Hi, we want to add a joint actuator to the catalogue for university labs, schools and small robotics firms that build their own arms and legged robots. It's the quasi-direct-drive kind: one rotary joint in a can, with motor, gearing, angle sensing and drive electronics inside, which you can push back by hand. We expect 5,000 a year. Building one should cost us about 95 euros, or we can't hold the price that labs will pay.

It has to hold 6 N m for as long as needed (2.4 kg on a 0.25 m lever) and 17 N m for ten seconds, bolted to one of our aluminium brackets. It should spin freely at 315 rpm on 36 V and accept 24 to 48 V. The load may hang up to 30 mm in front of the output face. Keep it within 90 mm diameter, 45 mm length and 450 g. It works from -20 to 50 C and should reach IP52. The arm can do a homing move at power-up, and its cables run outside the joint. A lab technician must be able to change the electronics without a soldering iron.

Both links bolt to the same face, and our brackets exist already. The fixed one is 3 mm plate with a 43.5 mm centre hole and nine countersunk M3 screws, evenly spaced on a 73 mm circle. The moving one takes six M4 screws on a 24 mm circle, with three 4 mm dowels on the same circle, each midway between two screws. Power comes on an XT30 plug, and CAN at 1 Mbit/s on a two-pin JST GH. We have CNC lathes and mills, printers, an electronics bench and a winding bench. Outside we can buy sheet metal work, castings, forgings, mouldings, extrusions, stampings, gears, heat treatment, coating and circuit boards.

---

**What the torque asks of the motor**

The worst case is 17 N m, which is 68 N on the 0.25 m lever. Direct drive would be simplest. At the 90 mm limit it might have an air gap of 37 mm radius and magnets 20 mm long. Holding 6 N m then takes 162 N over 4,650 mm², or 35 kPa, for good. That is a level to allow for seconds, so some gearing is needed.

A 50:1 reducer loses at the other end. A rotor of this size has about 4.5e-5 kg m² in its yoke and magnets. At 50:1 the hand feels 0.11 kg m², against 0.15 for the payload itself. At 7.75:1 it feels 0.0027. One planetary stage gives that ratio, and the motor then needs 0.77 N m for good and 2.2 N m at peak. On a 61.3 mm gap with 10 mm magnets these are 13 and 37 kPa.

**Gears inside the stator**

The wound stator is 13.75 mm long. Set behind the gears, it would bring the unit to about 58 mm, against a limit of 45. An outer rotor leaves the middle of the stator free, so the gears go there and the length is 44.7 mm. The cables run outside, so the shaft can be solid.

The housing carries a tube with the ring gear in its 45 mm bore and the stator on its 48.4 mm outside. Sun, planets and ring have 12, 34 and 81 teeth of module 0.5: 1 + 81/12 = 7.75. The sum of 93 divides by three, so three planets sit evenly. Four would collide, with centres 16.5 mm apart and tips of 18 mm.

**Tooth and pin loads**

Each planet pin carries 17/(3 × 0.0117) = 484 N, and each mesh half of that, 242 N. Contact pressure at the sun is 475 × √(242/(7 × 6.1) × 1.35), about 1,300 MPa, so sun and planets are case-hardened 16MnCr5. At the ring it is 475 × √(242/(7 × 17) × 0.58), about 520 MPa. Pre-hardened 42CrMo4 at 30 HRC bears about 700 MPa for good. It can be broached and left as cut, which saves a quench and a grind and serves the cost aim.

A pin held only by the output flange would bend at 484 × 3.75 / 6.28 = 289 MPa and tilt its planet. A rear carrier half holds the other end, and the stress falls to about 484 × 7.5 / (8 × 6.28) = 72 MPa. The pins are bought 4 mm rollers, pressed in front and slipped in behind.

**Bearings and fits from -20 C up**

With the axis level, the hanging load tips the output with 68 N × 36.5 mm = 2.5 N m. With the axis upright it tips it with the whole lever, 68 N × 250 mm = 17 N m. One output bearing alone would rock by its own play. Two 6806, one in front of the gears and one behind, stand 16.8 mm apart and carry up to 17/0.0168 = 1,010 N each. Each is good for about 2.9 kN at rest. A small 6706 behind would save 3 mm of length, but it would carry 1,110 N, which is probably over its static rating. A shim picked at assembly takes out the end play.

Aluminium grows more than steel: on 42 mm, about 0.024 mm for 50 K. A light press would be lost when warm. Three of the four ball bearings' outer rings therefore slip in with 0.02 mm and are bonded; the fourth floats. At -20 C the 42 mm seat shrinks 0.019 mm more than its ring. That is nearly the whole nominal gap, and cured compound fills it, so the ring is squeezed: the play left in the C3 bearings at the tightest fits must be worked out before release.

**Winding and heat**

The stator has 24 teeth and the rotor 28 magnets, with a 0.3 mm gap. Fifteen turns of 0.55 mm wire on each of eight coils give 0.28 ohm a phase (3.8 m of copper, 0.238 mm²). I estimate 1.22 N m per A rms at the output. So 6 N m takes 4.9 A rms, which loses 3 × 4.9² × 0.28 = 20 W cold and 26 W warm; with the iron, about 30 W. The heat leaves through the stator's bore into the tube and the front face, so the stator is bonded with filled epoxy.

At 315 rpm the rotor turns at 2,441 rpm and the winding makes about √6 × 1.22/3 × 33 rad/s = 33 V peak, just under 36.

**Two faces for two brackets**

The boss is 43.4 mm across and 3.5 mm high, and centres the fixed bracket. The flange stands 4 mm above the mounting face, so the moving link clears the 3 mm plate by 1 mm. Each dowel carries at most 17/(3 × 0.012) = 472 N, even with no friction under the screws.

**Leads round a closed rotor**

The rotor's hub turns behind the stator, so nothing fixed can pass there. The three phase leads and the thermistor's pair leave at the front, cross over the rotor's rim and run down a moulded guide on the drum's wall, 0.7 mm clear of the yoke. They end in a potted plug behind the rotor, whose five pins push into receptacles on the board. The board then comes off with screws alone.

The encoder chip sits on the board's inner side and reads a magnet on the rotor's end. Its reading repeats every 46.5 degrees of the output. A second encoder would cure that, but homing is allowed and one chip is cheaper. The MOSFETs press on a soft pad against the lid.

**Processes at 5,000 a year**

The housing is turned from 6061 bar. As a die casting, 1 degree of draft over its 29 mm depth would take all of the rotor's 0.5 mm clearance, and every seat would still need cutting. The rear plate and lid are shallow, so they are die-cast in A380; only the plate is machined. Flange and rear carrier are turned and milled 7075. Laminations are stamped; guide and plug are moulded. Ball bearings, needle cages, rollers, screws, sockets and signs are catalogue parts.

**Assembly and service**

1. Output bearing, ring gear and grease go into the housing from behind.
2. The closed carrier follows, then the rear bearing's holder, the shim and the retaining ring.
3. The wound stator is bonded on the tube, and guide and plug are fitted.
4. The rotor goes in. The carrier's 7.6 mm bore catches the sun's tips 14.4 mm before home; the magnets reach the stator at 10.1 mm, so the sun is guided before they pull.
5. The plug folds over behind the rotor. Rear plate, centre screw, board and lid close the unit, and the hot-surface sign goes on the drum.

For service, the lid's four screws, the board's four and the plug's two free the electronics.

**Check against the brief**

- Size: met, 78.5 mm diameter and 44.7 mm length, which also has room for the longer motor below. Mass: 411 g, but about 441 g with the longer motor: to be weighed.
- Brackets: met, with nine M3 threads on 73 mm, and six M4 threads and three 4 mm dowel holes on 24 mm. XT30 and GH plugs: met, by an XT30PW-M and a two-pin GH socket on the board. CAN at 1 Mbit/s: to be tested.
- 6 N m for good: on a bracket that sheds heat at 2 K/W, 30 W puts the case at 80 C in 20 C air, close to the GH socket's limit of 85 C, and the winding near 100 C. Held still in the worst position, one phase takes twice its share of the heat and comes near the 130 C limit of its class B wire. To be tested. In 50 C air the same sum gives 130 C, and 110 C at the case, past the socket's limit, so the controller cuts the current: missed there. It is missed in free air too. The bracket needs a finned sink with a fan, to shed heat at (80 − 50)/30 = 1 K/W. Metal at 80 C burns at a touch, and there is no room for a guard before the bracket, where the moving link passes 1 mm away, nor behind the can. The can carries a hot-surface sign, the box holds two more for bracket and sink, and the manual tells the robot's builder to keep all three out of reach while hot.
- 17 N m for ten seconds: to be tested while turning. Missed at a standstill in the worst position, where one phase takes twice its share of heat; I expect a cut after about 7 seconds. That is a guess, so I count on 6: the stack must grow from 10.15 mm to 10.15 × √(10/6) = 13.1 mm, and the magnets with it. The turns must be fewer, or 315 rpm is lost, and of thicker wire, or the ten seconds are; a wound sample must show that it fits the slots. The magnets then reach the stator 13.1 mm before home, and the carrier's bore still catches the sun first, at 14.4 mm.
- In between, at 11 N m on a light bracket, I expect a cut after about 85 seconds.
- 315 rpm at 36 V: to be tested. At 24 V it falls to about 210 rpm. The 24 to 48 V range: to be tested; the parts on that rail are chosen for 80 V or more.
- Load 30 mm in front: to be tested. With the axis level, a bearing carries at most 2.5/0.0168 + 68 = 217 N. With the axis upright, the ten-second load puts 1,010 N on each bearing, about a third of what a 6806 bears at rest.
- Pushing back by hand: to be tested. There is no brake, so an unpowered arm drops, and so does one whose current is cut for heat. A brake has no room here and would block the push by hand when power is off, so the manual demands a rest or sling that catches the arm, and nobody beneath it.
- -20 to 50 C: to be tested, with the torque limit above.
- IP52: to be tested for motor and gears. Missed for the board's space, whose sockets stand in open notches; the board is varnished. Each cable needs a rubber boot that closes its notch at the side and the back, flush with the lid; the board's space must then be tested too.
- Homing and outside cables: used as allowed. Board change without soldering: met.
- 95 euros: not costed. The single encoder, the unquenched ring, the castings and the catalogue bearings serve it. The second 6806, the signs and the changes above add to it and must be in the sum.

The model that follows doesn't have the finned sink with its fan, the longer motor or the cable boots yet. I won't release it without the manual's warnings on heat and dropping, nor offer it as meeting the brief before these three changes are in and tested.

design.py (build123d, millimetres) builds the pieces and their assembly, and ends with product, the parts list, where each made piece names the folder of its shop programs. Part 1 of 2:

FILE: design.py
"""Quasi-direct-drive joint actuator: 28-pole outer-rotor motor, 7.75:1 planetary stage, encoder and driver."""
import math

from build123d import *


# Threads and screws
PITCH = {2: 0.4, 2.5: 0.45, 3: 0.5, 4: 0.7}
CAP_HEAD = {2: (3.8, 1.5), 2.5: (4.5, 2), 3: (5.5, 2.5)}  # ISO 4762: head, key
CLEARANCE = {2: 2.2, 2.5: 2.7, 3: 3.2}  # ISO 273, fine
DRILL_POINT, DRILL_PAST = 140, 2  # degrees; pitches drilled past a thread
REAM_STOCK, REAM_PAST = 0.2, 0.6
EDGE, LEAD_IN = 0.2, 0.3

# Outside
CASE_D, LENGTH = 78.5, 44.7
DRUM_H, FLANGE_PROUD = 30.7, 4
BOSS_D, BOSS_H, LIP_D, LIP_T = 43.4, 3.5, 37, 1.7
MOUNT_PCD, MOUNT_N, MOUNT_M, MOUNT_DEPTH, MOUNT_ANGLE = 73, 9, 3, 8, 10  # fixed link: 9 x M3 on PCD 73
SPOT_N, SPOT_D, SPOT_DEPTH, SPOT_ANGLE = 3, 3.3, 0.6, 110
FLANGE_D, FLANGE_ANGLE = 30, 47
OUT_PCD, OUT_N, OUT_M, OUT_DEPTH, OUT_ANGLE = 24, 6, 4, 9, 30  # moving link: 6 x M4 on PCD 24
DOWEL_D, DOWEL_MOUTH, POST_ANGLE = 4, 4.8, 60  # three ISO 8734 dowels of the moving link
DOWEL_DEPTH = 7
RECESS_D, RECESS_DEPTH, THROAT_D, THROAT_DEPTH = 12.5, 4.7, 10.4, 7
REAR_N, REAR_M, REAR_L = 3, 3, 8  # in line with every third mounting thread
PORT_ANGLE = 25  # the power socket looks this way, the CAN socket the other
SIGN_W, SIGN_T, SIGN_ANGLE = 16, 0.1, 45  # hot-surface sign on the drum

# Bearings: bore, outside, width, inner ring's shoulder, outer ring's shoulder
OUTPUT_BEARING = (FLANGE_D, 42, 7, 32.3, 39.4)  # 6806-2RS
CARRIER_BEARING = (FLANGE_D, 42, 7, 32.3, 39.4)  # 6806-ZZ
FRONT_BEARING = (6, 12, 4, 7.7, 10.3)  # MR126-ZZ
REAR_BEARING = (8, 12, 3.5, 9.1, 10.7)  # MR128-ZZ
SEAL_T, SEAL_SUNK, RING_GAP = 0.5, 0.2, 0.1
SHAFT_FIT = 0.005  # k5: only the inner rings are pressed, which takes about 0.004 of a bearing's radial play
BOND_PLAY = 0.02  # the outer rings slip in and are bonded with retaining compound for 180 C, which holds as the aluminium grows
OUTPUT_SEAT, CARRIER_SEAT, FRONT_SEAT = (b[1] + BOND_PLAY for b in (OUTPUT_BEARING, CARRIER_BEARING, FRONT_BEARING))
REAR_SEAT = REAR_BEARING[1] + 0.02  # F6: this outer ring floats on the wave washer
WAVE_D, WAVE_BORE, WAVE_T, WAVE_FREE, WAVE_ROOM = 11.8, 9.8, 0.2, 1, 0.6  # 4 N on the rotor's bearings
CARRIER_JOURNAL, FRONT_JOURNAL, REAR_JOURNAL = (b[0] + SHAFT_FIT for b in (CARRIER_BEARING, FRONT_BEARING, REAR_BEARING))

# Gears
MODULE, PRESSURE_ANGLE, BACKLASH = 0.5, 20, 0.03
SUN_Z, PLANET_Z, RING_Z = 12, 34, 81
SUN_SHIFT, RING_SHIFT = 0.42, -0.1
RATIO = 1 + RING_Z / SUN_Z
PLANET_N, PLANET_PCD, PLANET_W = 3, 23.4, 7
SUN_TIP, RING_TIP, RING_D = 7.3, 39.6, 45  # both tips are cut back: the sun's for its land, the ring's to clear the planets' fillets
PLANET_TIP, PLANET_ROOT = MODULE * (PLANET_Z + 2), MODULE * (PLANET_Z - 2.5)
SUN_ROOT, RING_ROOT = MODULE * (SUN_Z - 2.5 + 2 * SUN_SHIFT), MODULE * (RING_Z + 2.5 + 2 * RING_SHIFT)
SUN_OVERHANG, TOOTH_LEAD = 0.4, 0.4
PIN_D, PIN_L, PIN_DEPTH, PIN_SEAT = 4, 13.8, 4, 3.98  # a bearing roller, 0 to 0.002 under its size
PIN_SLIP, PIN_POSITION = 4.01, 0.015  # the rear sockets are 4 F7; with both halves' holes inside this zone, the three pins enter at once
NEEDLE_D, NEEDLE_PLAY = 1.5, 0.01
PLANET_BORE = PIN_D + 2 * NEEDLE_D + NEEDLE_PLAY  # 7 G6: the needles keep 0.005 to 0.02 of play
SHIM_D, SHIM_BORE, SHIM_T, END_PLAY = 8.5, 4.2, 0.2, 0.1
GEAR_ROOM = PLANET_W + 2 * SHIM_T + END_PLAY
DOG_N, DOG_PCD, DOG_W, DOG_SPAN, DOG_PLAY = 3, 40.4, 4.3, 86, 0.1  # arcs on the ring gear's front end, which key it between the housing's lugs
SUN_PRESS, YOKE_PRESS = 0.02, 0.09  # interference on a diameter
SLIP, STATOR_PLAY, TUBE_PLAY = 0.04, 0.1, 0.03  # play on a diameter; ring gear and bearing holder are bonded in the tube, and don't stretch it
GREASE_T = 1.4

# Carrier
COLLAR_D, COLLAR_T, POST_BORE, PLANET_ROOM = 32, 1.5, 16, 18.8
TIE_M, TIE_L, TIE_PCD, TIE_THREAD, TIE_SINK_D, TIE_SINK = 2.5, 8, 23.4, 7, 4.8, 5.7
REAR_COLLAR_T, CARRIER_LEAD, PILOT_GAP = 0.8, 0.5, 0.15
CARRIER_BORE = SUN_TIP + 2 * PILOT_GAP  # guides the sun's tips from 14.4 before home; the magnets reach the stator at 10.1
CARRIER_T = REAR_COLLAR_T + CARRIER_BEARING[2]
HOLDER_LIP_D, HOLDER_LIP_T = 39.6, 0.6
HOLDER_GAP = 0.3  # clear of the ring gear, so that the end shim pushes the rear bearing toward the output bearing
HOLDER_DEPTH = CARRIER_T - HOLDER_GAP
HOLDER_H = HOLDER_DEPTH + HOLDER_LIP_T
SNAP_D, SNAP_W, SNAP_T, SNAP_GAP, GROOVE_W = 46.2, 2, 0.8, 5, 0.9  # single-turn flat wire ring for a bore of 45, and its groove
END_SHIM_D, END_SHIM_BORE, END_SHIM_T = 44.9, 40, 0.3

# Inside of the housing
SEAT_DEPTH, SEAT_L, RELIEF_D = 2.5, 6.8, 39.8
FRONT_WALL, BORED_D, CAVITY_D, POCKET_D, POCKET_R = 1.8, 67.6, 68, 76, 3.2
RIB_R, MOUNT_RIB_H, REAR_THREAD = 3, 10.5, 6.5
TUBE_H, SHOULDER_D = 25.3, 50
MOUTH_D, MOUTH_H = 76.2, 1.2

# Motor
SLOTS, POLES = 24, 28
STATOR_D, STATOR_BORE, SHEET_T, SHEETS, STATOR_ANGLE = 61, 48.5, 0.35, 29, 5
STACK = SHEETS * SHEET_T
TOOTH_W, TOOTH_ROOT, TOOTH_NECK, SHOE_R, SLOT_MOUTH, SLOT_CORNER = 2.8, 25.8, 29.5, 30, 1.6, 0.3
NOSE_D, NOSE_H, NOSE_PLAY = 3, 0.6, 0.05  # the key in the stator's bore
COIL_T, COIL_FROM, COIL_L, WIRE_D = 1.8, 26.1, 3.3, 0.55
AIR_GAP, MAGNET_T, MAGNET_W, MAGNET_L = 0.3, 1.5, 5.6, 10
MAGNET_BORE = STATOR_D + 2 * AIR_GAP
YOKE_BORE, YOKE_D, YOKE_H = MAGNET_BORE + 2 * MAGNET_T, 67, 13.2
DISC_T, DISC_EDGE, RIM_H, FINGER_H, FINGER_PLAY = 1.5, 0.7, 2.8, 1, 0.1
WINDOW_N, WINDOW_D, WINDOW_PCD = 6, 16.5, 42
SEAL_GAP = 0.3  # the hub's nose runs clear in the carrier's bore, as a gap seal for the grease
HUB_D, HUB_SHOULDER_D, HUB_SHOULDER_H, STUB_L = CARRIER_BORE - 2 * SEAL_GAP, 9, 0.4, 3.3
SHANK_D, SHANK_L, SHANK_LAND, SHANK_HOLE = 5, 7.5, 3.2, 3.8
HEX_AF, HEX_D, HEX_FROM, HEX_LEAD = 4, 4.6, 3.6, 0.5  # the sun's tail; its chamfer finds the hub's hexagon before the land bites
HEX_PRESS = 0.015  # across the flats, a press fit in a hexagon broached to H7: the torque reverses, so the tail has no play
SPIGOT_D, SPIGOT_L, SUN_THREAD = 4, 1.7, 4
SLEEVE_COLLAR_D, SLEEVE_COLLAR_T, SLEEVE_SOCKET, SLEEVE_SINK_D = 7.4, 0.4, 1.6, 4
SMALL_M, SMALL_L = 2, 4
SENSE_D, SENSE_T, SENSE_POCKET = 6, 2.5, 6.1
NTC_D, NTC_L, NTC_SLOT = 1, 3, 7

# Rear plate and lid
PLATE_RIM, PLATE_T, PLATE_RING_D, LID_SUNK = 1.3, 1.3, 67, 0.4
PLATE_BOSS_D, PLATE_EYE_D, PLATE_LIP_T = 15.5, 10.8, 0.8
STUD_D, STUD_TOP, STUD_DRAFT, BACKING_D = 5, 2.5, 5, 3
LID_D, LID_WALL, LID_FLOOR, LID_DRAFT, CORE_DRAFT = 62, 1.4, 1.3, 1.5, 3
LID_PCD, LID_BOSS_D, LID_HOLE_D, LID_SINK_D, LID_SCREW_L, LID_SCREW_D = 55.4, 5, 2.5, 4.7, 12, 4.48
LID_N, LID_ANGLE, CAST_R = 4, 45, 0.8
CAN_NOTCH_W, CAN_NOTCH_TO, CHEEK_T, CHEEK_TO, CHEEK_H = 4.8, 24.5, 1.4, 25.9, 5.5
POWER_NOTCH_W, POWER_NOTCH_TO = 11.6, 19.8

# Driver board, with x toward the power socket
BOARD_D, BOARD_T, BOARD_FLAT, BOARD_BAY_D = 57, 1.6, 26.2, 6.6
BOARD_GRID = (44, 21)
FET_N, FET_PITCH, FET_ROW, FET_SIZE = 6, 6, 12.5, (5, 6, 1)
PAD_SIZE, PAD_R, PAD_SQUEEZE = (36, 7, 2), 1.5, 0.3
PHASE_PADS, PHASE_HOLE_D = [(12, 19), (0, 19), (-12, 19)], 2.5
NTC_AT, NTC_PITCH, NTC_HOLE_D = (-11, 23.3), 2.54, 1.5
POWER_MOUTH, POWER_SIZE, POWER_PITCH, POWER_LEG, POWER_HOLE_D = 29.5, (9, 9.9, 5.2), 5, 13.1, 1.9  # Amass XT30PW-M
POWER_EAR, POWER_EAR_PITCH, POWER_EAR_D, POWER_EAR_SIZE = 3.1, 11, 1, (2, 11.3, 2)
BULK_D, BULK_L, BULK_PITCH, BULK_LEG, BULK_WIRE, BULK_HOLE_D = 6.3, 11, 2.5, 2.5, 0.5, 0.8
BULK_AT, BULK_SUNK, BULK_ROOM = (7.5, 24.8), 0.8, (1, 0.3)  # the electrolytic lies in a bay of the board's edge
CAN_MOUTH, CAN_SIZE, CAN_PITCH = 25.4, (4.05, 5.75, 4.25), 1.25  # JST GH, two ways
ENCODER_SIZE = (4.4, 5, 1.2)

# The motor's leads, their guide and their plug, placed like the board
LEAD_D, NTC_LEAD_D, LEAD_R, LEAD_BEND, LEAD_KNEE = 1.2, 0.5, 37, 4, 30
LEAD_ANGLE = MOUNT_ANGLE + 2.5 * 360 / MOUNT_N  # midway between two ribs
GUIDE_W, GUIDE_H, GUIDE_L, GUIDE_SLOT, GUIDE_PITCH, GUIDE_DRAFT = 11, 3.8, 27.3, 1.5, 2.4, 1
PLUG_T, PLUG_FLOOR, PLUG_WALL, PLUG_R, PLUG_FILLET, PLUG_GAP = 2.2, 0.8, 1, 1.5, 0.3, 0.1
PLUG_HALF, PLUG_FROM, PLUG_SIDES, PLUG_NECK = 16, 14.3, (22.6, 26.6), 31.6
FORK_W, FORK_T, FORK_PLAY = 1.5, 1.3, 0.3
PHASE_PIN_D, NTC_PIN_D, CONTACT_L, CONTACT_RIM, CONTACT_HEAD = 1.5, 0.8, 8, 0.4, 0.4
RECEPTACLE_L, RECEPTACLE_GRIP = 5, 0.04
PHASE_TOWER_D, NTC_TOWER_D, SCREW_TOWER_D, TOWER_SHORT, TOWER_PLAY = 3.6, 2.6, 4.6, 0.7, 0.3
PLUG_SCREWS, PLUG_SCREW_D, PLUG_SCREW_L, PLUG_PILOT_D, PLUG_HOLE_D = [(6, 18.6), (-6, 18.6)], 2.2, 6.5, 1.75, 2.5

# Heights above the lid's back
Z_FACE = LENGTH - FLANGE_PROUD
Z_SEAM = Z_FACE - DRUM_H
Z_OUTPUT_BEARING = Z_FACE + BOSS_H - SEAT_DEPTH - OUTPUT_BEARING[2]
Z_GEARS = Z_OUTPUT_BEARING - COLLAR_T - GEAR_ROOM
Z_SUN, Z_HOLDER = Z_GEARS - SUN_OVERHANG, Z_GEARS - HOLDER_GAP
Z_SNAP = Z_HOLDER - HOLDER_H - END_SHIM_T
Z_FRONT_BEARING = LENGTH - THROAT_DEPTH - FRONT_BEARING[2]
Z_STACK, Z_DISC, Z_BOARD = 17.5, 14.8, 6
Z_REAR_BEARING = Z_DISC - DISC_T - HUB_SHOULDER_H - REAR_BEARING[2]
Z_LEAD_LOW, Z_LEAD_HIGH = Z_SEAM + MOUTH_H + LEAD_D / 2 + 0.1, Z_FACE - FRONT_WALL - LEAD_D / 2 - 0.1
Z_GUIDE = Z_FACE - FRONT_WALL - GUIDE_L / 2
LID_H = Z_SEAM - PLATE_RIM + LID_SUNK
Z_PLUG = LID_H + PLATE_T + PLUG_GAP + PLUG_T

# Sizes that follow
FLANGE_H = LENGTH - Z_GEARS
FLANGE_T = FLANGE_H - GEAR_ROOM
RING_H = GEAR_ROOM + COLLAR_T
PIN_SOCKET = PIN_L - PIN_DEPTH - GEAR_ROOM + END_PLAY
SUN_W = Z_FRONT_BEARING - SLEEVE_COLLAR_T + SLEEVE_SOCKET - SPIGOT_L - Z_SUN
HUB_H = Z_SUN - Z_DISC
HUB_BACK = DISC_T + HUB_SHOULDER_H + STUB_L
SHOULDER_H, STATOR_SEAT = Z_FACE - Z_STACK - STACK, STATOR_BORE - STATOR_PLAY
GROOVE_AT = Z_FACE - Z_SNAP + SNAP_T - GROOVE_W
LUG_TOP, LUG_FOOT = Z_FACE - Z_GEARS - GEAR_ROOM - DOG_PLAY, SEAT_DEPTH + SEAT_L - BOSS_H
NOSE_AT = STATOR_BORE / 2 - NOSE_H + NOSE_D / 2
PEDESTAL_H = Z_BOARD - FET_SIZE[2] - PAD_SIZE[2] + PAD_SQUEEZE
PLATE_BACK, PLATE_SEAT = LID_SUNK - PLATE_RIM, Z_REAR_BEARING - WAVE_ROOM - Z_SEAM
PLATE_POST, PLATE_TOP = Z_BOARD + BOARD_T - Z_SEAM, Z_REAR_BEARING + REAR_BEARING[2] - LEAD_IN - Z_SEAM
FET_PLACES = [((k - (FET_N - 1) / 2) * FET_PITCH, FET_ROW) for k in range(FET_N)]
BACKING_PLACES = FET_PLACES[::2]  # behind the low-side MOSFETs
NTC_PADS = [(NTC_AT[0] + side * NTC_PITCH / 2, NTC_AT[1]) for side in (1, -1)]
LANES = [(k - len(PHASE_PADS) / 2) * GUIDE_PITCH for k in range(len(PHASE_PADS) + 1)]  # across the guide; the thermistor's pair shares the last
LEADS = [*((LEAD_D, lane, pad, PHASE_PIN_D) for lane, pad in zip(LANES, PHASE_PADS)),
         *((NTC_LEAD_D, LANES[-1] + side * GUIDE_SLOT / 4, pad, NTC_PIN_D) for side, pad in zip((-1, 1), NTC_PADS))]
PLUG_DEPTH, PLUG_TO_BOARD = PLUG_T - PLUG_FLOOR, Z_PLUG - Z_BOARD - BOARD_T
BULK_PADS = [(BULK_AT[0], BULK_AT[1] + side * BULK_PITCH / 2) for side in (-1, 1)]
UP, DOWN = (Align.CENTER, Align.CENTER, Align.MIN), (Align.CENTER, Align.CENTER, Align.MAX)


def tan(degrees):
    return math.tan(math.radians(degrees))


def polar(radius, degrees):
    return radius * math.cos(math.radians(degrees)), radius * math.sin(math.radians(degrees))


def spaced(count, first=0):
    return [first + k * 360 / count for k in range(count)]


def chamfered(profile):
    """The corners (diameter, z) of a closed profile; a third number is that corner's chamfer."""
    corners = []
    for k, (d, z, *chamfer) in enumerate(profile):
        if not chamfer:
            corners.append((d, z))
            continue
        for other in (profile[k - 1], profile[(k + 1) % len(profile)]):
            share = chamfer[0] / math.hypot((other[0] - d) / 2, other[1] - z)
            corners.append((d + (other[0] - d) * share, z + (other[1] - z) * share))
    return corners


def half_section(profile):
    with BuildSketch(Plane.XZ, mode=Mode.PRIVATE) as section:
        with BuildLine():
            Polyline([(d / 2, z) for d, z in chamfered(profile)], close=True)
        make_face()
    return section.sketch


def turned(profile):
    with BuildPart(mode=Mode.PRIVATE) as piece:
        revolve(half_section(profile), Axis.Z)
    return piece.part


def point_of(drill):
    return drill / 2 / tan(DRILL_POINT / 2)


def blind_thread(m, depth, countersunk=True):
    """From its mouth down to the point of its core hole."""
    core, drilled = m - PITCH[m], depth + DRILL_PAST * PITCH[m]
    mouth = [(m + 2 * EDGE, 0), (m, -EDGE)] if countersunk else [(m, 0)]
    return turned([(0, 0), *mouth, (m, -depth), (core, -depth), (core, -drilled), (0, -drilled - point_of(core))])


def reamed_hole(d, depth, mouth):
    """Reamed to its depth, with the pilot drill's end below."""
    pilot, drilled = round(d - REAM_STOCK, 1), depth + REAM_PAST
    return turned([(0, 0), (mouth, 0), (d, (d - mouth) / 2), (d, -depth), (pilot, -depth), (pilot, -drilled), (0, -drilled - point_of(pilot))])


def flank(teeth, shift, thinning, inner, outer):
    """An involute flank as (radius, degrees from the tooth's middle), from the base circle or the inner radius out."""
    alpha = math.radians(PRESSURE_ANGLE)
    base = MODULE * teeth / 2 * math.cos(alpha)
    half = (math.pi / 2 + 2 * shift * math.tan(alpha) - thinning / MODULE) / teeth + math.tan(alpha) - alpha
    first, last = (math.sqrt(max(r / base, 1) ** 2 - 1) for r in (inner, outer))
    rolls = [first + (last - first) * k / 4 for k in range(5)]
    return [(base * math.hypot(1, t), math.degrees(half - t + math.atan(t))) for t in rolls]


def toothed(teeth, shift, thinning, inner, outer):
    """The outline of a spur gear, with a tooth on +x."""
    side = flank(teeth, shift, thinning, inner, outer)
    rising, falling = ([polar(r, way * a) for r, a in side] for way in (-1, 1))
    root = side[0][1]
    with BuildLine(mode=Mode.PRIVATE) as tooth:
        Spline(rising)
        Line(rising[-1], falling[-1])
        Spline(falling)
        if side[0][0] > inner + 0.01:
            Line(polar(inner, -root), rising[0])
            Line(falling[0], polar(inner, root))
        Line(polar(inner, root), polar(inner, 360 / teeth - root))
    with BuildSketch(mode=Mode.PRIVATE) as gear:
        make_face([edge.rotate(Axis.Z, a) for a in spaced(teeth) for edge in tooth.edges()])
    return gear.sketch


RING_GAPS = (RING_Z, RING_SHIFT, -BACKLASH, RING_TIP / 2, RING_ROOT / 2)

HOUSING = [
    (LIP_D, BOSS_H, EDGE), (BOSS_D, BOSS_H, LEAD_IN), (BOSS_D, 0, LEAD_IN), (CASE_D, 0, LEAD_IN), (CASE_D, -DRUM_H, EDGE),
    (MOUTH_D, -DRUM_H, LEAD_IN), (MOUTH_D, MOUTH_H - DRUM_H), (BORED_D, MOUTH_H - DRUM_H), (BORED_D, -FRONT_WALL),
    (SHOULDER_D, -FRONT_WALL), (SHOULDER_D, -SHOULDER_H), (STATOR_SEAT, -SHOULDER_H), (STATOR_SEAT, -TUBE_H, LEAD_IN),
    (RING_D, -TUBE_H, LEAD_IN), (RING_D, -LUG_TOP), (OUTPUT_SEAT, -LUG_TOP, LEAD_IN),
    (OUTPUT_SEAT, BOSS_H - SEAT_DEPTH), (RELIEF_D, BOSS_H - SEAT_DEPTH), (RELIEF_D, BOSS_H - LIP_T), (LIP_D, BOSS_H - LIP_T)]


def wall_pockets(ribs):
    """The inside of the drum, with this many ribs for threads."""
    with BuildSketch(mode=Mode.PRIVATE) as pockets:
        Circle(POCKET_D / 2)
        with PolarLocations(CAVITY_D / 2 + RIB_R, ribs, MOUNT_ANGLE):
            Circle(RIB_R, mode=Mode.SUBTRACT)
        fillet([v for v in pockets.vertices() if math.hypot(v.X, v.Y) > POCKET_D / 2 - 0.01 and abs(v.Y) > 0.01], POCKET_R)
    return pockets.sketch


def dogs(width):
    """The ring gear's dogs, or the room for them."""
    with BuildLine(mode=Mode.PRIVATE) as arc:
        CenterArc((0, 0), DOG_PCD / 2, -DOG_SPAN / 2, DOG_SPAN)
    with BuildSketch(mode=Mode.PRIVATE) as arcs:
        with PolarLocations(0, DOG_N):
            SlotArc(arc.edge(), width)
    return arcs.sketch


def make_housing():
    """Drum, front wall, bearing boss and stator tube in one; z = 0 is the front face."""
    with BuildPart() as housing:
        revolve(half_section(HOUSING), Axis.Z)
        for ribs, floor in ((MOUNT_N, FRONT_WALL), (REAR_N, MOUNT_RIB_H)):  # ways for the leads
            with BuildSketch(Plane.XY.offset(-floor)):
                add(wall_pockets(ribs))
                Circle(SHOULDER_D / 2 + 1, mode=Mode.SUBTRACT)
            extrude(amount=-DRUM_H, mode=Mode.SUBTRACT)
        with Locations((0, 0, -GROOVE_AT)):  # snap ring groove
            Cylinder(SNAP_D / 2, GROOVE_W, align=DOWN, mode=Mode.SUBTRACT)
        with BuildSketch(Plane.XY.offset(-LUG_TOP)):  # three lugs are left to key the ring gear, where the tube is thickest
            add(dogs(DOG_W + DOG_PLAY))
        extrude(amount=LUG_TOP - LUG_FOOT, mode=Mode.SUBTRACT)
        with Locations((*polar(NOSE_AT, STATOR_ANGLE), -SHOULDER_H)):  # stator's key
            Cylinder(NOSE_D / 2, TUBE_H, align=DOWN, mode=Mode.SUBTRACT)
        with PolarLocations(MOUNT_PCD / 2, MOUNT_N, MOUNT_ANGLE):
            add(blind_thread(MOUNT_M, MOUNT_DEPTH), mode=Mode.SUBTRACT)
        with PolarLocations(MOUNT_PCD / 2, SPOT_N, SPOT_ANGLE):
            add(turned([(0, 0), (SPOT_D, 0), (SPOT_D, -SPOT_DEPTH), (0, -SPOT_DEPTH - point_of(SPOT_D))]), mode=Mode.SUBTRACT)
        with Locations((0, 0, MOUTH_H - DRUM_H)), PolarLocations(MOUNT_PCD / 2, REAR_N, MOUNT_ANGLE):
            add(blind_thread(REAR_M, REAR_THREAD, countersunk=False), rotation=(180, 0, 0), mode=Mode.SUBTRACT)
    return housing.part


FLANGE = [
    (RECESS_D, 0, EDGE), (CARRIER_JOURNAL, 0, LEAD_IN), (CARRIER_JOURNAL, COLLAR_T - FLANGE_T), (COLLAR_D, COLLAR_T - FLANGE_T), (COLLAR_D, -FLANGE_H, EDGE),
    (POST_BORE, -FLANGE_H), (POST_BORE, -FLANGE_T), (FRONT_SEAT, -FLANGE_T, LEAD_IN), (FRONT_SEAT, -THROAT_DEPTH),
    (THROAT_D, -THROAT_DEPTH), (THROAT_D, -RECESS_DEPTH, EDGE), (RECESS_D, -RECESS_DEPTH)]


def make_output_flange():
    """The carrier's front half with its three posts; z = 0 is the output face, and a planet lies on +x."""
    with BuildPart() as flange:
        revolve(half_section(FLANGE), Axis.Z)
        with Locations((0, 0, -FLANGE_T)), PolarLocations(PLANET_PCD / 2, PLANET_N):  # planets' bays and pin holes
            Cylinder(PLANET_ROOM / 2, GEAR_ROOM, align=DOWN, mode=Mode.SUBTRACT)
            Box(PLANET_ROOM, PLANET_ROOM, GEAR_ROOM, align=(Align.MIN, Align.CENTER, Align.MAX), mode=Mode.SUBTRACT)
            add(reamed_hole(PIN_SEAT, PIN_DEPTH, PIN_D + 2 * LEAD_IN), rotation=(180, 0, 0), mode=Mode.SUBTRACT)
        with Locations((0, 0, -FLANGE_H)), PolarLocations(TIE_PCD / 2, PLANET_N, POST_ANGLE):
            add(blind_thread(TIE_M, TIE_THREAD), rotation=(180, 0, 0), mode=Mode.SUBTRACT)
        with PolarLocations(OUT_PCD / 2, OUT_N, OUT_ANGLE):
            add(blind_thread(OUT_M, OUT_DEPTH), mode=Mode.SUBTRACT)
        with PolarLocations(OUT_PCD / 2, PLANET_N, POST_ANGLE):
            add(reamed_hole(DOWEL_D, DOWEL_DEPTH, DOWEL_MOUTH), mode=Mode.SUBTRACT)
    return flange.part


REAR_CARRIER = [
    (CARRIER_BORE, 0, LEAD_IN), (COLLAR_D, 0, EDGE), (COLLAR_D, -REAR_COLLAR_T), (CARRIER_JOURNAL, -REAR_COLLAR_T),
    (CARRIER_JOURNAL, -CARRIER_T, LEAD_IN), (CARRIER_BORE, -CARRIER_T, CARRIER_LEAD)]


def make_rear_carrier():
    """Closes the carrier, holds the pins' rear ends, and centres the rotor on its way in; z = 0 lies on the posts."""
    with BuildPart() as carrier:
        revolve(half_section(REAR_CARRIER), Axis.Z)
        with PolarLocations(PLANET_PCD / 2, PLANET_N):
            add(reamed_hole(PIN_SLIP, PIN_SOCKET, PIN_D + 2 * LEAD_IN), mode=Mode.SUBTRACT)
        with PolarLocations(TIE_PCD / 2, PLANET_N, POST_ANGLE):
            Hole(CLEARANCE[TIE_M] / 2)
            with Locations((0, 0, -CARRIER_T)):
                Cylinder(TIE_SINK_D / 2, TIE_SINK, align=UP, mode=Mode.SUBTRACT)
    return carrier.part


HOLDER = [
    (CARRIER_SEAT, 0, LEAD_IN), (RING_D - TUBE_PLAY, 0, LEAD_IN), (RING_D - TUBE_PLAY, -HOLDER_H, EDGE),
    (HOLDER_LIP_D, -HOLDER_H), (HOLDER_LIP_D, -HOLDER_DEPTH), (CARRIER_SEAT, -HOLDER_DEPTH)]


def make_bearing_holder():
    """Seats the carrier's rear bearing in the tube; z = 0 faces the ring gear."""
    with BuildPart() as holder:
        revolve(half_section(HOLDER), Axis.Z)
    return holder.part


RING_BLANK = [(RING_TIP - EDGE, RING_H), (RING_D - TUBE_PLAY, RING_H, LEAD_IN), (RING_D - TUBE_PLAY, 0, EDGE), (RING_TIP - EDGE, 0, TOOTH_LEAD)]


def make_ring_gear():
    """It slips into the tube and is turned until its dogs drop between the lugs, onto the output bearing's outer ring."""
    with BuildPart() as ring:
        revolve(half_section(RING_BLANK), Axis.Z)
        extrude(toothed(*RING_GAPS), amount=RING_H, mode=Mode.SUBTRACT)
        with BuildSketch(Plane.XY.offset(GEAR_ROOM)):
            Circle(RING_D)
            add(dogs(DOG_W), mode=Mode.SUBTRACT)
        extrude(amount=COLLAR_T, mode=Mode.SUBTRACT)
    return ring.part


def make_planet():
    with BuildPart() as planet:
        extrude(toothed(PLANET_Z, 0, BACKLASH, PLANET_ROOT / 2, PLANET_TIP / 2), amount=PLANET_W)
        Hole(PLANET_BORE / 2)  # outer race of a needle cage K 4x7x7
        chamfer(planet.edges().filter_by(GeomType.CIRCLE), LEAD_IN)
    return planet.part


SHANK = [(0, 0), (SHANK_D + SUN_PRESS, 0), (SHANK_D + SUN_PRESS, -SHANK_LAND), (HEX_D, -HEX_FROM), (HEX_D, -SHANK_L, HEX_LEAD), (0, -SHANK_L)]


def make_sun_shaft():
    """The sun is cut on its shaft, whose ends lie under the root circle; z = 0 is the teeth's rear end."""
    with BuildPart() as sun:
        extrude(toothed(SUN_Z, SUN_SHIFT, BACKLASH, SUN_ROOT / 2, SUN_TIP / 2), amount=SUN_W)
        revolve(half_section([(SUN_TIP - 2 * TOOTH_LEAD, SUN_W), (SUN_TIP + 2, SUN_W), (SUN_TIP + 2, SUN_W - TOOTH_LEAD - 1)]), Axis.Z, mode=Mode.SUBTRACT)
        revolve(half_section(SHANK), Axis.Z)
        revolve(half_section([(0, SUN_W), (SPIGOT_D - SLIP / 2, SUN_W), (SPIGOT_D - SLIP / 2, SUN_W + SPIGOT_L, LEAD_IN), (0, SUN_W + SPIGOT_L)]), Axis.Z)
        with Locations((0, 0, SUN_W + SPIGOT_L)):
            add(blind_thread(SMALL_M, SUN_THREAD), mode=Mode.SUBTRACT)
        with BuildSketch(Plane.XY.offset(-HEX_FROM)):
            Circle(SHANK_D)
            RegularPolygon((HEX_AF + HEX_PRESS) / 2, 6, major_radius=False, mode=Mode.SUBTRACT)
        extrude(amount=-SHANK_L, mode=Mode.SUBTRACT)
    return sun.part


SLEEVE = [
    (SLEEVE_SINK_D, FRONT_BEARING[2]), (FRONT_JOURNAL, FRONT_BEARING[2], LEAD_IN), (FRONT_JOURNAL, 0), (SLEEVE_COLLAR_D, 0),
    (SLEEVE_COLLAR_D, -SLEEVE_COLLAR_T), (SPIGOT_D, -SLEEVE_COLLAR_T, LEAD_IN), (SPIGOT_D, SLEEVE_SOCKET - SLEEVE_COLLAR_T),
    (CLEARANCE[SMALL_M], SLEEVE_SOCKET - SLEEVE_COLLAR_T), (CLEARANCE[SMALL_M], FRONT_BEARING[2] - SMALL_M), (SLEEVE_SINK_D, FRONT_BEARING[2] - SMALL_M)]


def make_shaft_end():
    """The rotor's front journal. It is too wide to pass the planets, so the centre screw draws the sun's spigot home in it."""
    with BuildPart() as sleeve:
        revolve(half_section(SLEEVE), Axis.Z)
    return sleeve.part


HUB = [
    (0, HUB_H - SHANK_HOLE), (SHANK_D, HUB_H - SHANK_HOLE), (SHANK_D, HUB_H, LEAD_IN), (HUB_D, HUB_H, EDGE), (HUB_D, 0), (MAGNET_BORE, 0),
    (MAGNET_BORE, RIM_H + FINGER_H), (YOKE_BORE + YOKE_PRESS, RIM_H + FINGER_H, LEAD_IN), (YOKE_BORE + YOKE_PRESS, 0), (YOKE_D, 0),
    (YOKE_D, -DISC_T, DISC_EDGE), (HUB_SHOULDER_D, -DISC_T), (HUB_SHOULDER_D, STUB_L - HUB_BACK), (REAR_JOURNAL, STUB_L - HUB_BACK),
    (REAR_JOURNAL, -HUB_BACK, LEAD_IN), (SENSE_POCKET, -HUB_BACK, EDGE), (SENSE_POCKET, SENSE_T - HUB_BACK), (0, SENSE_T - HUB_BACK)]


def make_rotor_hub():
    """A windowed disc whose rim spaces the magnets; z = 0 is the face under the yoke."""
    with BuildPart() as hub:
        revolve(half_section(HUB), Axis.Z)
        with PolarLocations(WINDOW_PCD / 2, WINDOW_N):
            Hole(WINDOW_D / 2)
        with Locations((0, 0, RIM_H)), PolarLocations(YOKE_BORE / 2, POLES):
            Box(4 * MAGNET_T, MAGNET_W + FINGER_PLAY, FINGER_H, align=UP, mode=Mode.SUBTRACT)
        with BuildSketch():
            RegularPolygon(HEX_AF / 2, 6, major_radius=False)
        extrude(amount=HUB_H, both=True, mode=Mode.SUBTRACT)
    return hub.part


YOKE = [(YOKE_BORE, YOKE_H, EDGE), (YOKE_D, YOKE_H, EDGE), (YOKE_D, 0, EDGE), (YOKE_BORE, 0, LEAD_IN)]


def make_rotor_yoke():
    with BuildPart() as yoke:
        revolve(half_section(YOKE), Axis.Z)
    return yoke.part


def slot_outline():
    """One winding slot about +x, out past the stator's rim: (x, y, corner radius)."""
    side = [Vector(r, -TOOTH_W / 2).rotate(Axis.Z, 180 / SLOTS) for r in (TOOTH_ROOT, TOOTH_NECK)]
    half = [(p.X, p.Y, SLOT_CORNER) for p in side] + [(SHOE_R, SLOT_MOUTH / 2, EDGE), (STATOR_D / 2 + 0.6, SLOT_MOUTH / 2, EDGE)]
    return [(x, -y, r) for x, y, r in half] + half[::-1]


def make_stator_lamination():
    with BuildSketch() as slot:
        Polygon([(x, y) for x, y, _ in slot_outline()], align=None)
        for x, y, radius in slot_outline():
            fillet(slot.vertices().sort_by_distance((x, y, 0))[0], radius)
    with BuildPart() as sheet:
        with BuildSketch():
            Circle(STATOR_D / 2)
            Circle(STATOR_BORE / 2, mode=Mode.SUBTRACT)
            with Locations((NOSE_AT, 0)):
                Circle(NOSE_D / 2 - NOSE_PLAY)
            with PolarLocations(0, SLOTS, 180 / SLOTS):
                add(slot.sketch, mode=Mode.SUBTRACT)
        extrude(amount=SHEET_T)
    return sheet.part


def plate_profile(stock=0):
    """The rear plate's section; with stock, as cast before its seats are cut."""
    top, web, lean = PLATE_TOP + stock, PLATE_BACK + PLATE_T, 2 * tan(STUD_DRAFT)
    seat, spigot, recess = REAR_SEAT - 2 * stock, MOUTH_D - SLIP + 2 * stock, LID_D + 2 * LID_H * tan(LID_DRAFT) + 0.2
    draft, lip = lean * bool(stock), PLATE_SEAT - PLATE_LIP_T
    return [
        (seat, top, LEAD_IN), (PLATE_BOSS_D - lean * stock, top), (PLATE_BOSS_D + lean * (top - stock - web), web, 0.5),
        (PLATE_RING_D - 2 * (MOUTH_H - web), web), (PLATE_RING_D + 2 * stock, MOUTH_H + stock), (spigot, MOUTH_H + stock, LEAD_IN),
        (spigot + draft * MOUTH_H, stock), (CASE_D, stock, EDGE + stock), (CASE_D, -PLATE_RIM, EDGE),
        (recess + LID_SUNK, -PLATE_RIM), (recess, PLATE_BACK), (PLATE_BOSS_D, PLATE_BACK), (PLATE_BOSS_D - 1, lip),
        (PLATE_EYE_D - 2 * stock - draft * PLATE_LIP_T, lip), (PLATE_EYE_D - 2 * stock, PLATE_SEAT + stock), (seat - draft * REAR_BEARING[2], PLATE_SEAT + stock)]


def plug_window():
    """An L round the motor plug's towers, which takes it one way only."""
    half, row = PHASE_PADS[0][0] + PHASE_TOWER_D / 2 + TOWER_PLAY, SCREW_TOWER_D / 2 + TOWER_PLAY
    near, far = PLUG_SCREWS[0][1] - row, PLUG_SCREWS[0][1] + row
    side, end = (v + NTC_TOWER_D / 2 + TOWER_PLAY for v in NTC_PADS[0])
    with BuildSketch(mode=Mode.PRIVATE) as window:
        Polygon((-half, near), (half, near), (half, far), (side, far), (side, end), (-half, end), align=None)
        fillet(window.vertices(), PLUG_R)
    return window.sketch


def plate_casting(stock=0):
    with BuildPart(mode=Mode.PRIVATE) as plate:
        revolve(half_section(plate_profile(stock)), Axis.Z)
        with BuildSketch(Plane.XY.offset(STUD_TOP)), PolarLocations(LID_PCD / 2, LID_N, LID_ANGLE):  # bosses for the lid's screws
            Circle(STUD_D / 2)
        extrude(amount=PLATE_BACK + PLATE_T - STUD_TOP, taper=-STUD_DRAFT)
        with BuildSketch(Plane.XY.offset(PLATE_POST)):  # the board's posts, and three that back it against the thermal pad
            with GridLocations(*BOARD_GRID, 2, 2):
                Circle(STUD_D / 2)
            with Locations(BACKING_PLACES):
                Circle(BACKING_D / 2)
        extrude(amount=PLATE_BACK - PLATE_POST, taper=-STUD_DRAFT)
        with BuildSketch(Plane.XY.offset(PLATE_BACK)):
            add(plug_window())
        extrude(amount=PLATE_T, taper=-2 * STUD_DRAFT, mode=Mode.SUBTRACT)
    return plate.part


def make_rear_plate():
    """Closes the drum and carries the rotor's rear bearing, the board and the lid; z = 0 is the seam."""
    with BuildPart() as plate:
        add(plate_casting())
        with PolarLocations(MOUNT_PCD / 2, REAR_N, MOUNT_ANGLE - PORT_ANGLE):
            Hole(CLEARANCE[REAR_M] / 2)
            Box(CLEARANCE[REAR_M], CLEARANCE[REAR_M], MOUTH_H, align=(Align.MIN, Align.CENTER, Align.MIN), mode=Mode.SUBTRACT)
        with PolarLocations(LID_PCD / 2, LID_N, LID_ANGLE):
            Hole(SMALL_M / 2)
        with GridLocations(*BOARD_GRID, 2, 2):
            Hole(SMALL_M / 2)
    return plate.part


def lid_notches():
    """The ways to the two sockets, open to the back and to the side."""
    with BuildPart(mode=Mode.PRIVATE) as notches:
        with BuildSketch():
            for way, width, start in ((-1, CAN_NOTCH_W, CAN_NOTCH_TO), (1, POWER_NOTCH_W, POWER_NOTCH_TO)):
                with Locations((way * (start + CASE_D / 2) / 2, 0)):
                    RectangleRounded(CASE_D / 2 - start, width, 1)
        extrude(amount=Z_BOARD + EDGE, taper=CORE_DRAFT)
    return notches.part


def make_driver_lid():
    """Covers the board and takes the MOSFETs' heat; z = 0 is its back."""
    depth = LID_H - LID_FLOOR
    with BuildPart() as lid:
        with BuildSketch():
            Circle(LID_D / 2)
        extrude(amount=LID_H, taper=-LID_DRAFT)
        chamfer(lid.edges().sort_by(Axis.Z)[0], EDGE)
        with Locations((0, 0, LID_FLOOR)):
            Cone(LID_D / 2 - LID_WALL, LID_D / 2 - LID_WALL + depth * tan(CORE_DRAFT), depth, align=UP, mode=Mode.SUBTRACT)
        fillet(lid.edges().filter_by(GeomType.CIRCLE).filter_by_position(Axis.Z, LID_FLOOR - 0.01, LID_FLOOR + 0.01), CAST_R)
        with Locations((0, 0, LID_FLOOR)), PolarLocations(LID_PCD / 2, LID_N, LID_ANGLE):
            Cone(LID_BOSS_D / 2 + depth * tan(CORE_DRAFT), LID_BOSS_D / 2, depth, align=UP)
        with BuildSketch(Plane.XY.offset(LID_FLOOR)), Locations((-CHEEK_TO, 0)):  # cheeks that guide the CAN plug
            Rectangle(LID_D / 2 - LID_WALL / 2 - CHEEK_TO, CAN_NOTCH_W + 2 * CHEEK_T, align=(Align.MAX, Align.CENTER))
        extrude(amount=CHEEK_H - LID_FLOOR, taper=CORE_DRAFT)
        with BuildSketch(Plane.XY.offset(LID_FLOOR)), Locations((0, FET_ROW)):  # pedestal of the thermal pad
            RectangleRounded(PAD_SIZE[0] + LEAD_IN, PAD_SIZE[1] + LEAD_IN, PAD_R)
        extrude(amount=PEDESTAL_H - LID_FLOOR, taper=STUD_DRAFT)
        fillet(lid.edges(Select.LAST).filter_by_position(Axis.Z, LID_FLOOR - 0.01, LID_FLOOR + 0.01), CAST_R)
        add(lid_notches(), mode=Mode.SUBTRACT)
        with PolarLocations(LID_PCD / 2, LID_N, LID_ANGLE):  # seats of ISO 10642 M2 screws
            add(turned([(0, 0), (LID_SINK_D, 0), (LID_HOLE_D, (LID_SINK_D - LID_HOLE_D) / 2),
                        (LID_HOLE_D + 2 * depth * tan(LID_DRAFT), LID_H), (0, LID_H)]), mode=Mode.SUBTRACT)
    return lid.part


def board_outline():
    with BuildSketch(mode=Mode.PRIVATE) as outline:
        Circle(BOARD_D / 2)
        with PolarLocations(LID_PCD / 2, LID_N, LID_ANGLE):
            Circle(BOARD_BAY_D / 2, mode=Mode.SUBTRACT)
        with Locations((-BOARD_FLAT, 0)):
            Rectangle(BOARD_D, BOARD_D, align=(Align.MAX, Align.CENTER), mode=Mode.SUBTRACT)
        with Locations((BULK_AT[0] - BULK_LEG - BULK_L / 2, BULK_D / 2 + BULK_ROOM[1] - BULK_AT[1])):
            RectangleRounded(BULK_L + 2 * BULK_ROOM[0], 2 * BULK_D, 1, align=(Align.CENTER, Align.MAX), mode=Mode.SUBTRACT)
    return outline.sketch


def make_driver_board():
    """The bare board, parts side up; it is fitted turned over about x."""
    with BuildPart() as board:
        extrude(board_outline(), amount=BOARD_T)
        with GridLocations(*BOARD_GRID, 2, 2):
            Hole(CLEARANCE[SMALL_M] / 2)
        for pads, d in ((PHASE_PADS, PHASE_HOLE_D), (NTC_PADS, NTC_HOLE_D), (BULK_PADS, BULK_HOLE_D), (PLUG_SCREWS, PLUG_HOLE_D)):
            with Locations([(x, -y) for x, y in pads]):
                Hole(d / 2)
        for back, pitch, d in ((POWER_LEG, POWER_PITCH, POWER_HOLE_D), (POWER_EAR, POWER_EAR_PITCH, POWER_EAR_D)):
            with Locations((POWER_MOUTH - back, 0)), GridLocations(0, pitch, 1, 2):
                Hole(d / 2)
    return board.part


def make_thermal_pad():
    with BuildPart() as pad:
        with BuildSketch():
            RectangleRounded(*PAD_SIZE[:2], PAD_R)
        extrude(amount=PAD_SIZE[2])
    return pad.part


def make_planet_shim():
    with BuildPart() as shim:
        Cylinder(SHIM_D / 2, SHIM_T, align=UP)
        Hole(SHIM_BORE / 2)
    return shim.part


def make_lead_guide():
    """Four channels on the drum's wall that keep the leads off the rotor, even when pulled taut; z = 0 faces the rotor, x runs rearward."""
    bend = LEAD_BEND - LEAD_D / 2 - EDGE
    with BuildPart() as guide:
        with BuildSketch():
            RectangleRounded(GUIDE_L, GUIDE_W, LEAD_IN)
        extrude(amount=GUIDE_H, taper=GUIDE_DRAFT)
        with BuildSketch(), Locations([(0, lane) for lane in LANES]):
            Rectangle(2 * GUIDE_L, GUIDE_SLOT)
        extrude(amount=GUIDE_H, taper=-GUIDE_DRAFT, mode=Mode.SUBTRACT)
        with BuildSketch(Plane.XZ):
            with Locations((Z_GUIDE - (Z_LEAD_LOW + Z_LEAD_HIGH) / 2, LEAD_R - LEAD_BEND - POCKET_D / 2 + GUIDE_H)):
                SlotCenterToCenter(Z_LEAD_HIGH - Z_LEAD_LOW - 2 * LEAD_BEND, 2 * bend)
            Rectangle(GUIDE_L, GUIDE_H, align=(Align.CENTER, Align.MIN), mode=Mode.INTERSECT)
        extrude(amount=GUIDE_W / 2 - LEAD_IN, both=True)
        fillet([e for e in guide.edges(Select.LAST) if e.length > GUIDE_L / 2 and 0 < e.center().Z < bend], LEAD_IN)
        with Locations((0, 0, GUIDE_H - POCKET_D / 2)):
            Cylinder(POCKET_D / 2, 2 * GUIDE_L, rotation=(0, 90, 0), mode=Mode.INTERSECT)
    return guide.part


def toward_guide(out, across):
    """A place on the way to the lead guide, seen from the board."""
    return tuple(Vector(out, across).rotate(Axis.Z, LEAD_ANGLE - PORT_ANGLE))[:2]


def plug_outline(inset=0):
    neck = (GUIDE_W + FORK_PLAY) / 2 + FORK_W + PLUG_R
    with BuildSketch(mode=Mode.PRIVATE) as outline:
        Polygon((-PLUG_HALF, PLUG_FROM), (PLUG_HALF, PLUG_FROM), (PLUG_HALF, PLUG_SIDES[0]), toward_guide(PLUG_NECK, -neck), toward_guide(PLUG_NECK, neck),
                (-PLUG_HALF, PLUG_SIDES[1]), align=None)
        fillet(outline.vertices(), PLUG_R)
        offset(amount=-inset)
    return outline.sketch


def plug_recess():
    """Where the leads lie and are soldered to the pins' heads."""
    with BuildPart(mode=Mode.PRIVATE) as recess:
        with BuildSketch():
            add(plug_outline(PLUG_WALL))
            with Locations(PLUG_SCREWS):
                Circle(SCREW_TOWER_D / 2, mode=Mode.SUBTRACT)
        extrude(amount=-PLUG_DEPTH)
        fillet(recess.edges().group_by(Axis.Z)[0], PLUG_FILLET)
    return recess.part


def plug_notches():
    with BuildSketch(mode=Mode.PRIVATE) as notches, Locations([toward_guide(PLUG_NECK, lane) for lane in LANES]):
        Rectangle(3 * PLUG_WALL, GUIDE_SLOT, rotation=LEAD_ANGLE - PORT_ANGLE)
    return notches.sketch


def make_motor_plug():
    """A stiff tray that carries the leads across behind the rotor to five pins. Its fork straddles the lead guide, its towers pass
    the rear plate, and two screws draw it against the board; z = 0 faces the rotor."""
    with BuildPart() as plug:
        extrude(plug_outline(), amount=-PLUG_T, taper=GUIDE_DRAFT)
        with BuildSketch(), Locations([toward_guide(LEAD_R, side * (GUIDE_W + FORK_PLAY + FORK_W) / 2) for side in (-1, 1)]):
            RectangleRounded(LEAD_R - PLUG_NECK + PLUG_WALL, FORK_W, FORK_W / 3, rotation=LEAD_ANGLE - PORT_ANGLE, align=(Align.MAX, Align.CENTER))
        extrude(amount=-FORK_T, taper=GUIDE_DRAFT)
        with BuildSketch(Plane.XY.offset(-PLUG_T)):
            with Locations(PHASE_PADS):
                Circle(PHASE_TOWER_D / 2)
            with Locations(NTC_AT):
                SlotCenterToCenter(NTC_PITCH, NTC_TOWER_D)
        extrude(amount=PLUG_T - PLUG_TO_BOARD + TOWER_SHORT, taper=GUIDE_DRAFT)
        with BuildSketch(Plane.XY.offset(-PLUG_T)), Locations(PLUG_SCREWS):
            Circle(SCREW_TOWER_D / 2)
        extrude(amount=PLUG_T - PLUG_TO_BOARD, taper=GUIDE_DRAFT)
        back = plug.faces().filter_by(Plane.XY).sort_by_distance((0, PLUG_NECK - PLUG_WALL, -PLUG_T))[0]
        fillet([edge for tower in back.inner_wires() for edge in tower.edges()], PLUG_FILLET)
        add(plug_recess(), mode=Mode.SUBTRACT)
        extrude(plug_notches(), amount=-PLUG_DEPTH, mode=Mode.SUBTRACT)
        for pads, d in ((PHASE_PADS, PHASE_PIN_D - SLIP), (NTC_PADS, NTC_PIN_D - SLIP), (PLUG_SCREWS, PLUG_PILOT_D)):
            with Locations(pads):
                Hole(d / 2)
    return plug.part

def make_coil():
    """Fifteen turns in three layers of five round a tooth that lies along x. The stack's epoxy coat of 0.15 and the resin are drawn with it."""
    with BuildPart() as coil:
        with BuildSketch(Plane.YZ):
            RectangleRounded(TOOTH_W + 2 * COIL_T, STACK + 2 * COIL_T, COIL_T + WIRE_D)
        extrude(amount=COIL_L)
        fillet(coil.edges().filter_by(Plane.YZ), WIRE_D)
        Box(2 * COIL_L, TOOTH_W, STACK, mode=Mode.SUBTRACT)
    return coil.part


def make_pole_magnet():
    """An arc about the rotor's axis."""
    with BuildPart() as magnet:
        with BuildSketch():
            Circle(YOKE_BORE / 2)
            Circle(MAGNET_BORE / 2, mode=Mode.SUBTRACT)
            Rectangle(YOKE_D, MAGNET_W, align=(Align.MAX, Align.CENTER), mode=Mode.INTERSECT)
        extrude(amount=MAGNET_L)
    return magnet.part


def make_inner_ring(bore, outside, width, inner, outer):
    return turned([(bore, 0, EDGE), (inner, 0), (inner, width), (bore, width, EDGE)])


def make_outer_ring(bore, outside, width, inner, outer, sunk=SEAL_SUNK):
    band = inner + RING_GAP  # balls, cage and shields as one sunk band
    return turned([(outside, 0, EDGE), (outside, width, EDGE), (outer, width), (outer, width - sunk), (band, width - sunk), (band, sunk), (outer, sunk), (outer, 0)])


def make_tube(outside, bore, length):
    with BuildPart() as tube:
        Cylinder(outside / 2, length, align=UP)
        Hole(bore / 2)
    return tube.part


def make_pin(d, length, end):
    return turned([(0, 0), (d, 0, end), (d, length, end), (0, length)])


def make_snap_ring():
    with BuildPart() as ring:
        Cylinder(SNAP_D / 2, SNAP_T, align=DOWN)
        Hole(SNAP_D / 2 - SNAP_W)
        with Locations((SNAP_D / 2, 0)):
            Box(4 * SNAP_W, SNAP_GAP, 2 * SNAP_T, mode=Mode.SUBTRACT)
    return ring.part


def make_wave_washer():
    """Two waves, at its free height."""
    rise = WAVE_FREE - WAVE_T
    with BuildPart() as washer:
        with BuildSketch(Plane.XZ):
            with BuildLine():
                under, over = [Spline([(-WAVE_D / 2 - EDGE, z), (0, z + rise), (WAVE_D / 2 + EDGE, z)], tangents=[(1, 0), (1, 0)]) for z in (0, WAVE_T)]
                add([under, over])
                Line(under @ 0, over @ 0)
                Line(under @ 1, over @ 1)
            make_face()
        extrude(amount=WAVE_D, both=True)
        Cylinder(WAVE_D / 2, 4 * WAVE_FREE, mode=Mode.INTERSECT)
        Hole(WAVE_BORE / 2)
    return washer.part


def way_in_plug(lane, pad):
    """A lead from the end of its bend round the guide to its pin."""
    with BuildLine(mode=Mode.PRIVATE) as way:
        FilletPolyline(toward_guide(LEAD_R - LEAD_BEND, lane), toward_guide(LEAD_KNEE, lane), pad, radius=LEAD_BEND)
    return way.wire()


def make_plug_potting():
    """Fills the plug's recess flush, over the leads and their solder joints."""
    with BuildPart() as potting:
        add(plug_recess())
        for d, lane, pad, pin_d in LEADS:
            way = way_in_plug(lane, pad).translate((0, 0, Z_LEAD_LOW - Z_PLUG))
            with BuildSketch(Plane(way @ 0, z_dir=way % 0)):
                Circle((d + SLIP) / 2)
            sweep(path=way, mode=Mode.SUBTRACT)
            with Locations((*pad, -PLUG_DEPTH)):
                Cylinder(pin_d / 2 + CONTACT_RIM, CONTACT_HEAD, align=UP, mode=Mode.SUBTRACT)
    return potting.part


def make_contact_pin(d):
    head = d + 2 * CONTACT_RIM
    return turned([(0, CONTACT_HEAD), (head, CONTACT_HEAD), (head, 0), (d, 0), (d, -CONTACT_L, d / 4), (0, -CONTACT_L)])


def make_receptacle(d, hole):
    """Goes through the board from its back, at z = 0; its spring fingers are drawn as a waist that grips the pin."""
    body, flange, bore, end = hole - 0.1, hole + CONTACT_RIM, d + EDGE, CONTACT_HEAD - RECEPTACLE_L
    return turned([(bore, CONTACT_HEAD, EDGE), (flange, CONTACT_HEAD), (flange, 0), (body, 0), (body, end), (bore, end),
                   (bore, end + 2), (d - RECEPTACLE_GRIP, end + 2), (d - RECEPTACLE_GRIP, end + 2.5), (bore, 0)])


def make_plug_screw():
    with BuildPart() as screw:
        revolve(half_section([(0, 1.8), (4.2, 1.8, 0.7), (4.2, 0), (PLUG_SCREW_D, 0), (PLUG_SCREW_D, 1.8 - PLUG_SCREW_L), (0.4, -PLUG_SCREW_L), (0, -PLUG_SCREW_L)]), Axis.Z)
        with BuildSketch(Plane.XY.offset(1.8)), PolarLocations(0, 2, 0, 180):
            Rectangle(2, 0.5)
        extrude(amount=-1, mode=Mode.SUBTRACT)
    return screw.part


def make_bulk_capacitor():
    """Lies along -x from its two legs, which are bent into the board; z = 0 is the board's parts side."""
    with BuildPart() as capacitor:
        with Locations((-BULK_LEG - BULK_L / 2, 0, BULK_SUNK)):
            Cylinder(BULK_D / 2, BULK_L, rotation=(0, 90, 0))
        fillet(capacitor.edges().filter_by(GeomType.CIRCLE), BULK_WIRE)
        for y in (-BULK_PITCH / 2, BULK_PITCH / 2):
            with BuildLine() as leg:
                FilletPolyline((-BULK_LEG, y, BULK_SUNK), (0, y, BULK_SUNK), (0, y, -BOARD_T - 0.5), radius=BULK_WIRE)
            with BuildSketch(Plane(leg.line @ 0, z_dir=leg.line % 0)):
                Circle(BULK_WIRE / 2)
            sweep(path=leg.line)
    return capacitor.part


def make_cap_screw(m, length):
    head, key = CAP_HEAD[m]
    with BuildPart() as screw:
        revolve(half_section([(0, m), (head, m, m / 10), (head, 0), (m, 0), (m, -length, m / 8), (0, -length)]), Axis.Z)
        with BuildSketch(Plane.XY.offset(m)):
            RegularPolygon(key / 2, 6, major_radius=False)
        extrude(amount=-0.55 * m, mode=Mode.SUBTRACT)
    return screw.part


def make_lid_screw():
    with BuildPart() as screw:
        revolve(half_section([(0, 0), (LID_SCREW_D, 0), (SMALL_M, (SMALL_M - LID_SCREW_D) / 2), (SMALL_M, -LID_SCREW_L, EDGE), (0, -LID_SCREW_L)]), Axis.Z)
        with BuildSketch():
            RegularPolygon(1.3 / 2, 6, major_radius=False)
        extrude(amount=-0.9, mode=Mode.SUBTRACT)
    return screw.part


def make_chip(size):
    with BuildPart() as chip:
        Box(*size, align=UP)
    return chip.part


def make_socket(size, pitch, pin_d, leg=0):
    """A keyed socket that lies on the board with its mouth at x = 0; with legs, they go through the board that far back."""
    length, width, height = size
    with BuildPart() as socket:
        Box(length, width, height, align=(Align.MAX, Align.CENTER, Align.MIN))
        with BuildSketch(Plane.YZ) as mouth:
            with Locations((0, height / 2)):
                Rectangle(width - 1.4, height - 1.4)
            chamfer(mouth.vertices().group_by(Axis.X)[0], 0.8)
        extrude(amount=-0.75 * length, mode=Mode.SUBTRACT)
        with BuildSketch(Plane.YZ.offset(-1)), Locations((0, height / 2)), GridLocations(pitch, 0, 2, 1):
            Circle(pin_d / 2)
        extrude(amount=1 - max(length, leg + pin_d / 2))
        if leg:
            with Locations((-leg, 0, height / 2)), GridLocations(0, pitch, 1, 2):
                Cylinder(POWER_HOLE_D / 2 - 0.1, height / 2 + BOARD_T + 0.5, align=DOWN)
            with Locations((-POWER_EAR, 0)):  # soldered ears take the plug's push
                Box(*POWER_EAR_SIZE, align=UP)
                with GridLocations(0, POWER_EAR_PITCH, 1, 2):
                    Cylinder(POWER_EAR_D / 2 - 0.1, BOARD_T + 0.5, align=DOWN)
    return socket.part


def make_heat_sign():
    """A film sign that lies round the drum, about +x."""
    with BuildPart() as sign:
        with BuildSketch():
            Circle(CASE_D / 2 + SIGN_T)
            Circle(CASE_D / 2, mode=Mode.SUBTRACT)
            Rectangle(CASE_D, SIGN_W, align=(Align.MIN, Align.CENTER), mode=Mode.INTERSECT)
        extrude(amount=SIGN_W)
    return sign.part


def level(z, degrees=0):
    return Location((0, 0, z), (0, 0, degrees))


def around(pcd, count, first, z):
    return [level(z, a) * Location((pcd / 2, 0, 0)) for a in spaced(count, first)]


OVER = Location((0, 0, 0), (180, 0, 0))
ROTOR_ANGLE = RATIO * FLANGE_ANGLE + 180 / SUN_Z
PLANET_TURN = -FLANGE_ANGLE * RING_Z / PLANET_Z
Z_PLANET = Z_GEARS + SHIM_T + END_PLAY / 2
Z_LINKS = Z_STACK + STACK + COIL_T + WIRE_D / 2
NTC_R = (TOOTH_W / 2 + COIL_T + NTC_D / 2) / math.sin(math.pi / SLOTS)
NTC_ANGLE = STATOR_ANGLE + (NTC_SLOT + 0.5) * 360 / SLOTS
PHASES = [(r, STATOR_ANGLE + coil * 360 / SLOTS, sleeve)  # link's radius, first coil, sleeve
          for r, coil, sleeve in ((26.8, 7, "red"), (27.5, 9, "yellow"), (28.2, 11, "blue"))]
PHASE_SPAN = 19 * 360 / SLOTS  # first coil to last, in the winding A a b B C c a A B b c C, twice


def on_pins(z):
    return around(PLANET_PCD, PLANET_N, FLANGE_ANGLE, z)


def on_board(x, y, degrees=0):
    return level(Z_BOARD, PORT_ANGLE) * Location((x, y, 0), (0, 0, degrees)) * OVER


def at_pad(pad, z):
    return level(z, PORT_ANGLE) * Location(pad)


def in_lane(radius, lane):
    """The angle at which a lane of the guide crosses this radius."""
    return LEAD_ANGLE + math.degrees(math.asin(lane / radius))


def lead(d, lane, pad, colour, radius, z):
    """From the winding over the rotor's rim, down its lane of the guide, and through the plug's potting to its pin."""
    up, out = Vector(0, 0, 1), Vector(polar(1, LEAD_ANGLE))
    start, side = Vector(polar(radius, in_lane(radius, lane))), Vector(polar(lane, LEAD_ANGLE + 90))
    wall, elbow = side + out * LEAD_R, side + out * (LEAD_R - LEAD_BEND)
    inside = way_in_plug(lane, pad).moved(level(Z_LEAD_LOW, PORT_ANGLE)).order_edges()
    way = [(start + up * z, up), (start + up * (Z_LEAD_HIGH - LEAD_BEND), up), (start + up * Z_LEAD_HIGH + out * LEAD_BEND, out),
           (elbow + up * Z_LEAD_HIGH, out), (wall + up * (Z_LEAD_HIGH - LEAD_BEND), -up),
           (wall + up * (Z_LEAD_LOW + LEAD_BEND), -up), (elbow + up * Z_LEAD_LOW, -out), *((edge @ 1, edge % 1) for edge in inside)]
    return {"d": d, "finish": f"{colour} plastic", "through": [["case", list(p), list(heading)] for p, heading in way]}


def link(places):
    """Winding wire that lies on the coils' front ends, through places (radius, angle)."""
    return {"d": WIRE_D, "finish": "copper", "through": [["case", [*polar(r, a), Z_LINKS], [*polar(1, a + 90), 0]] for r, a in places]}
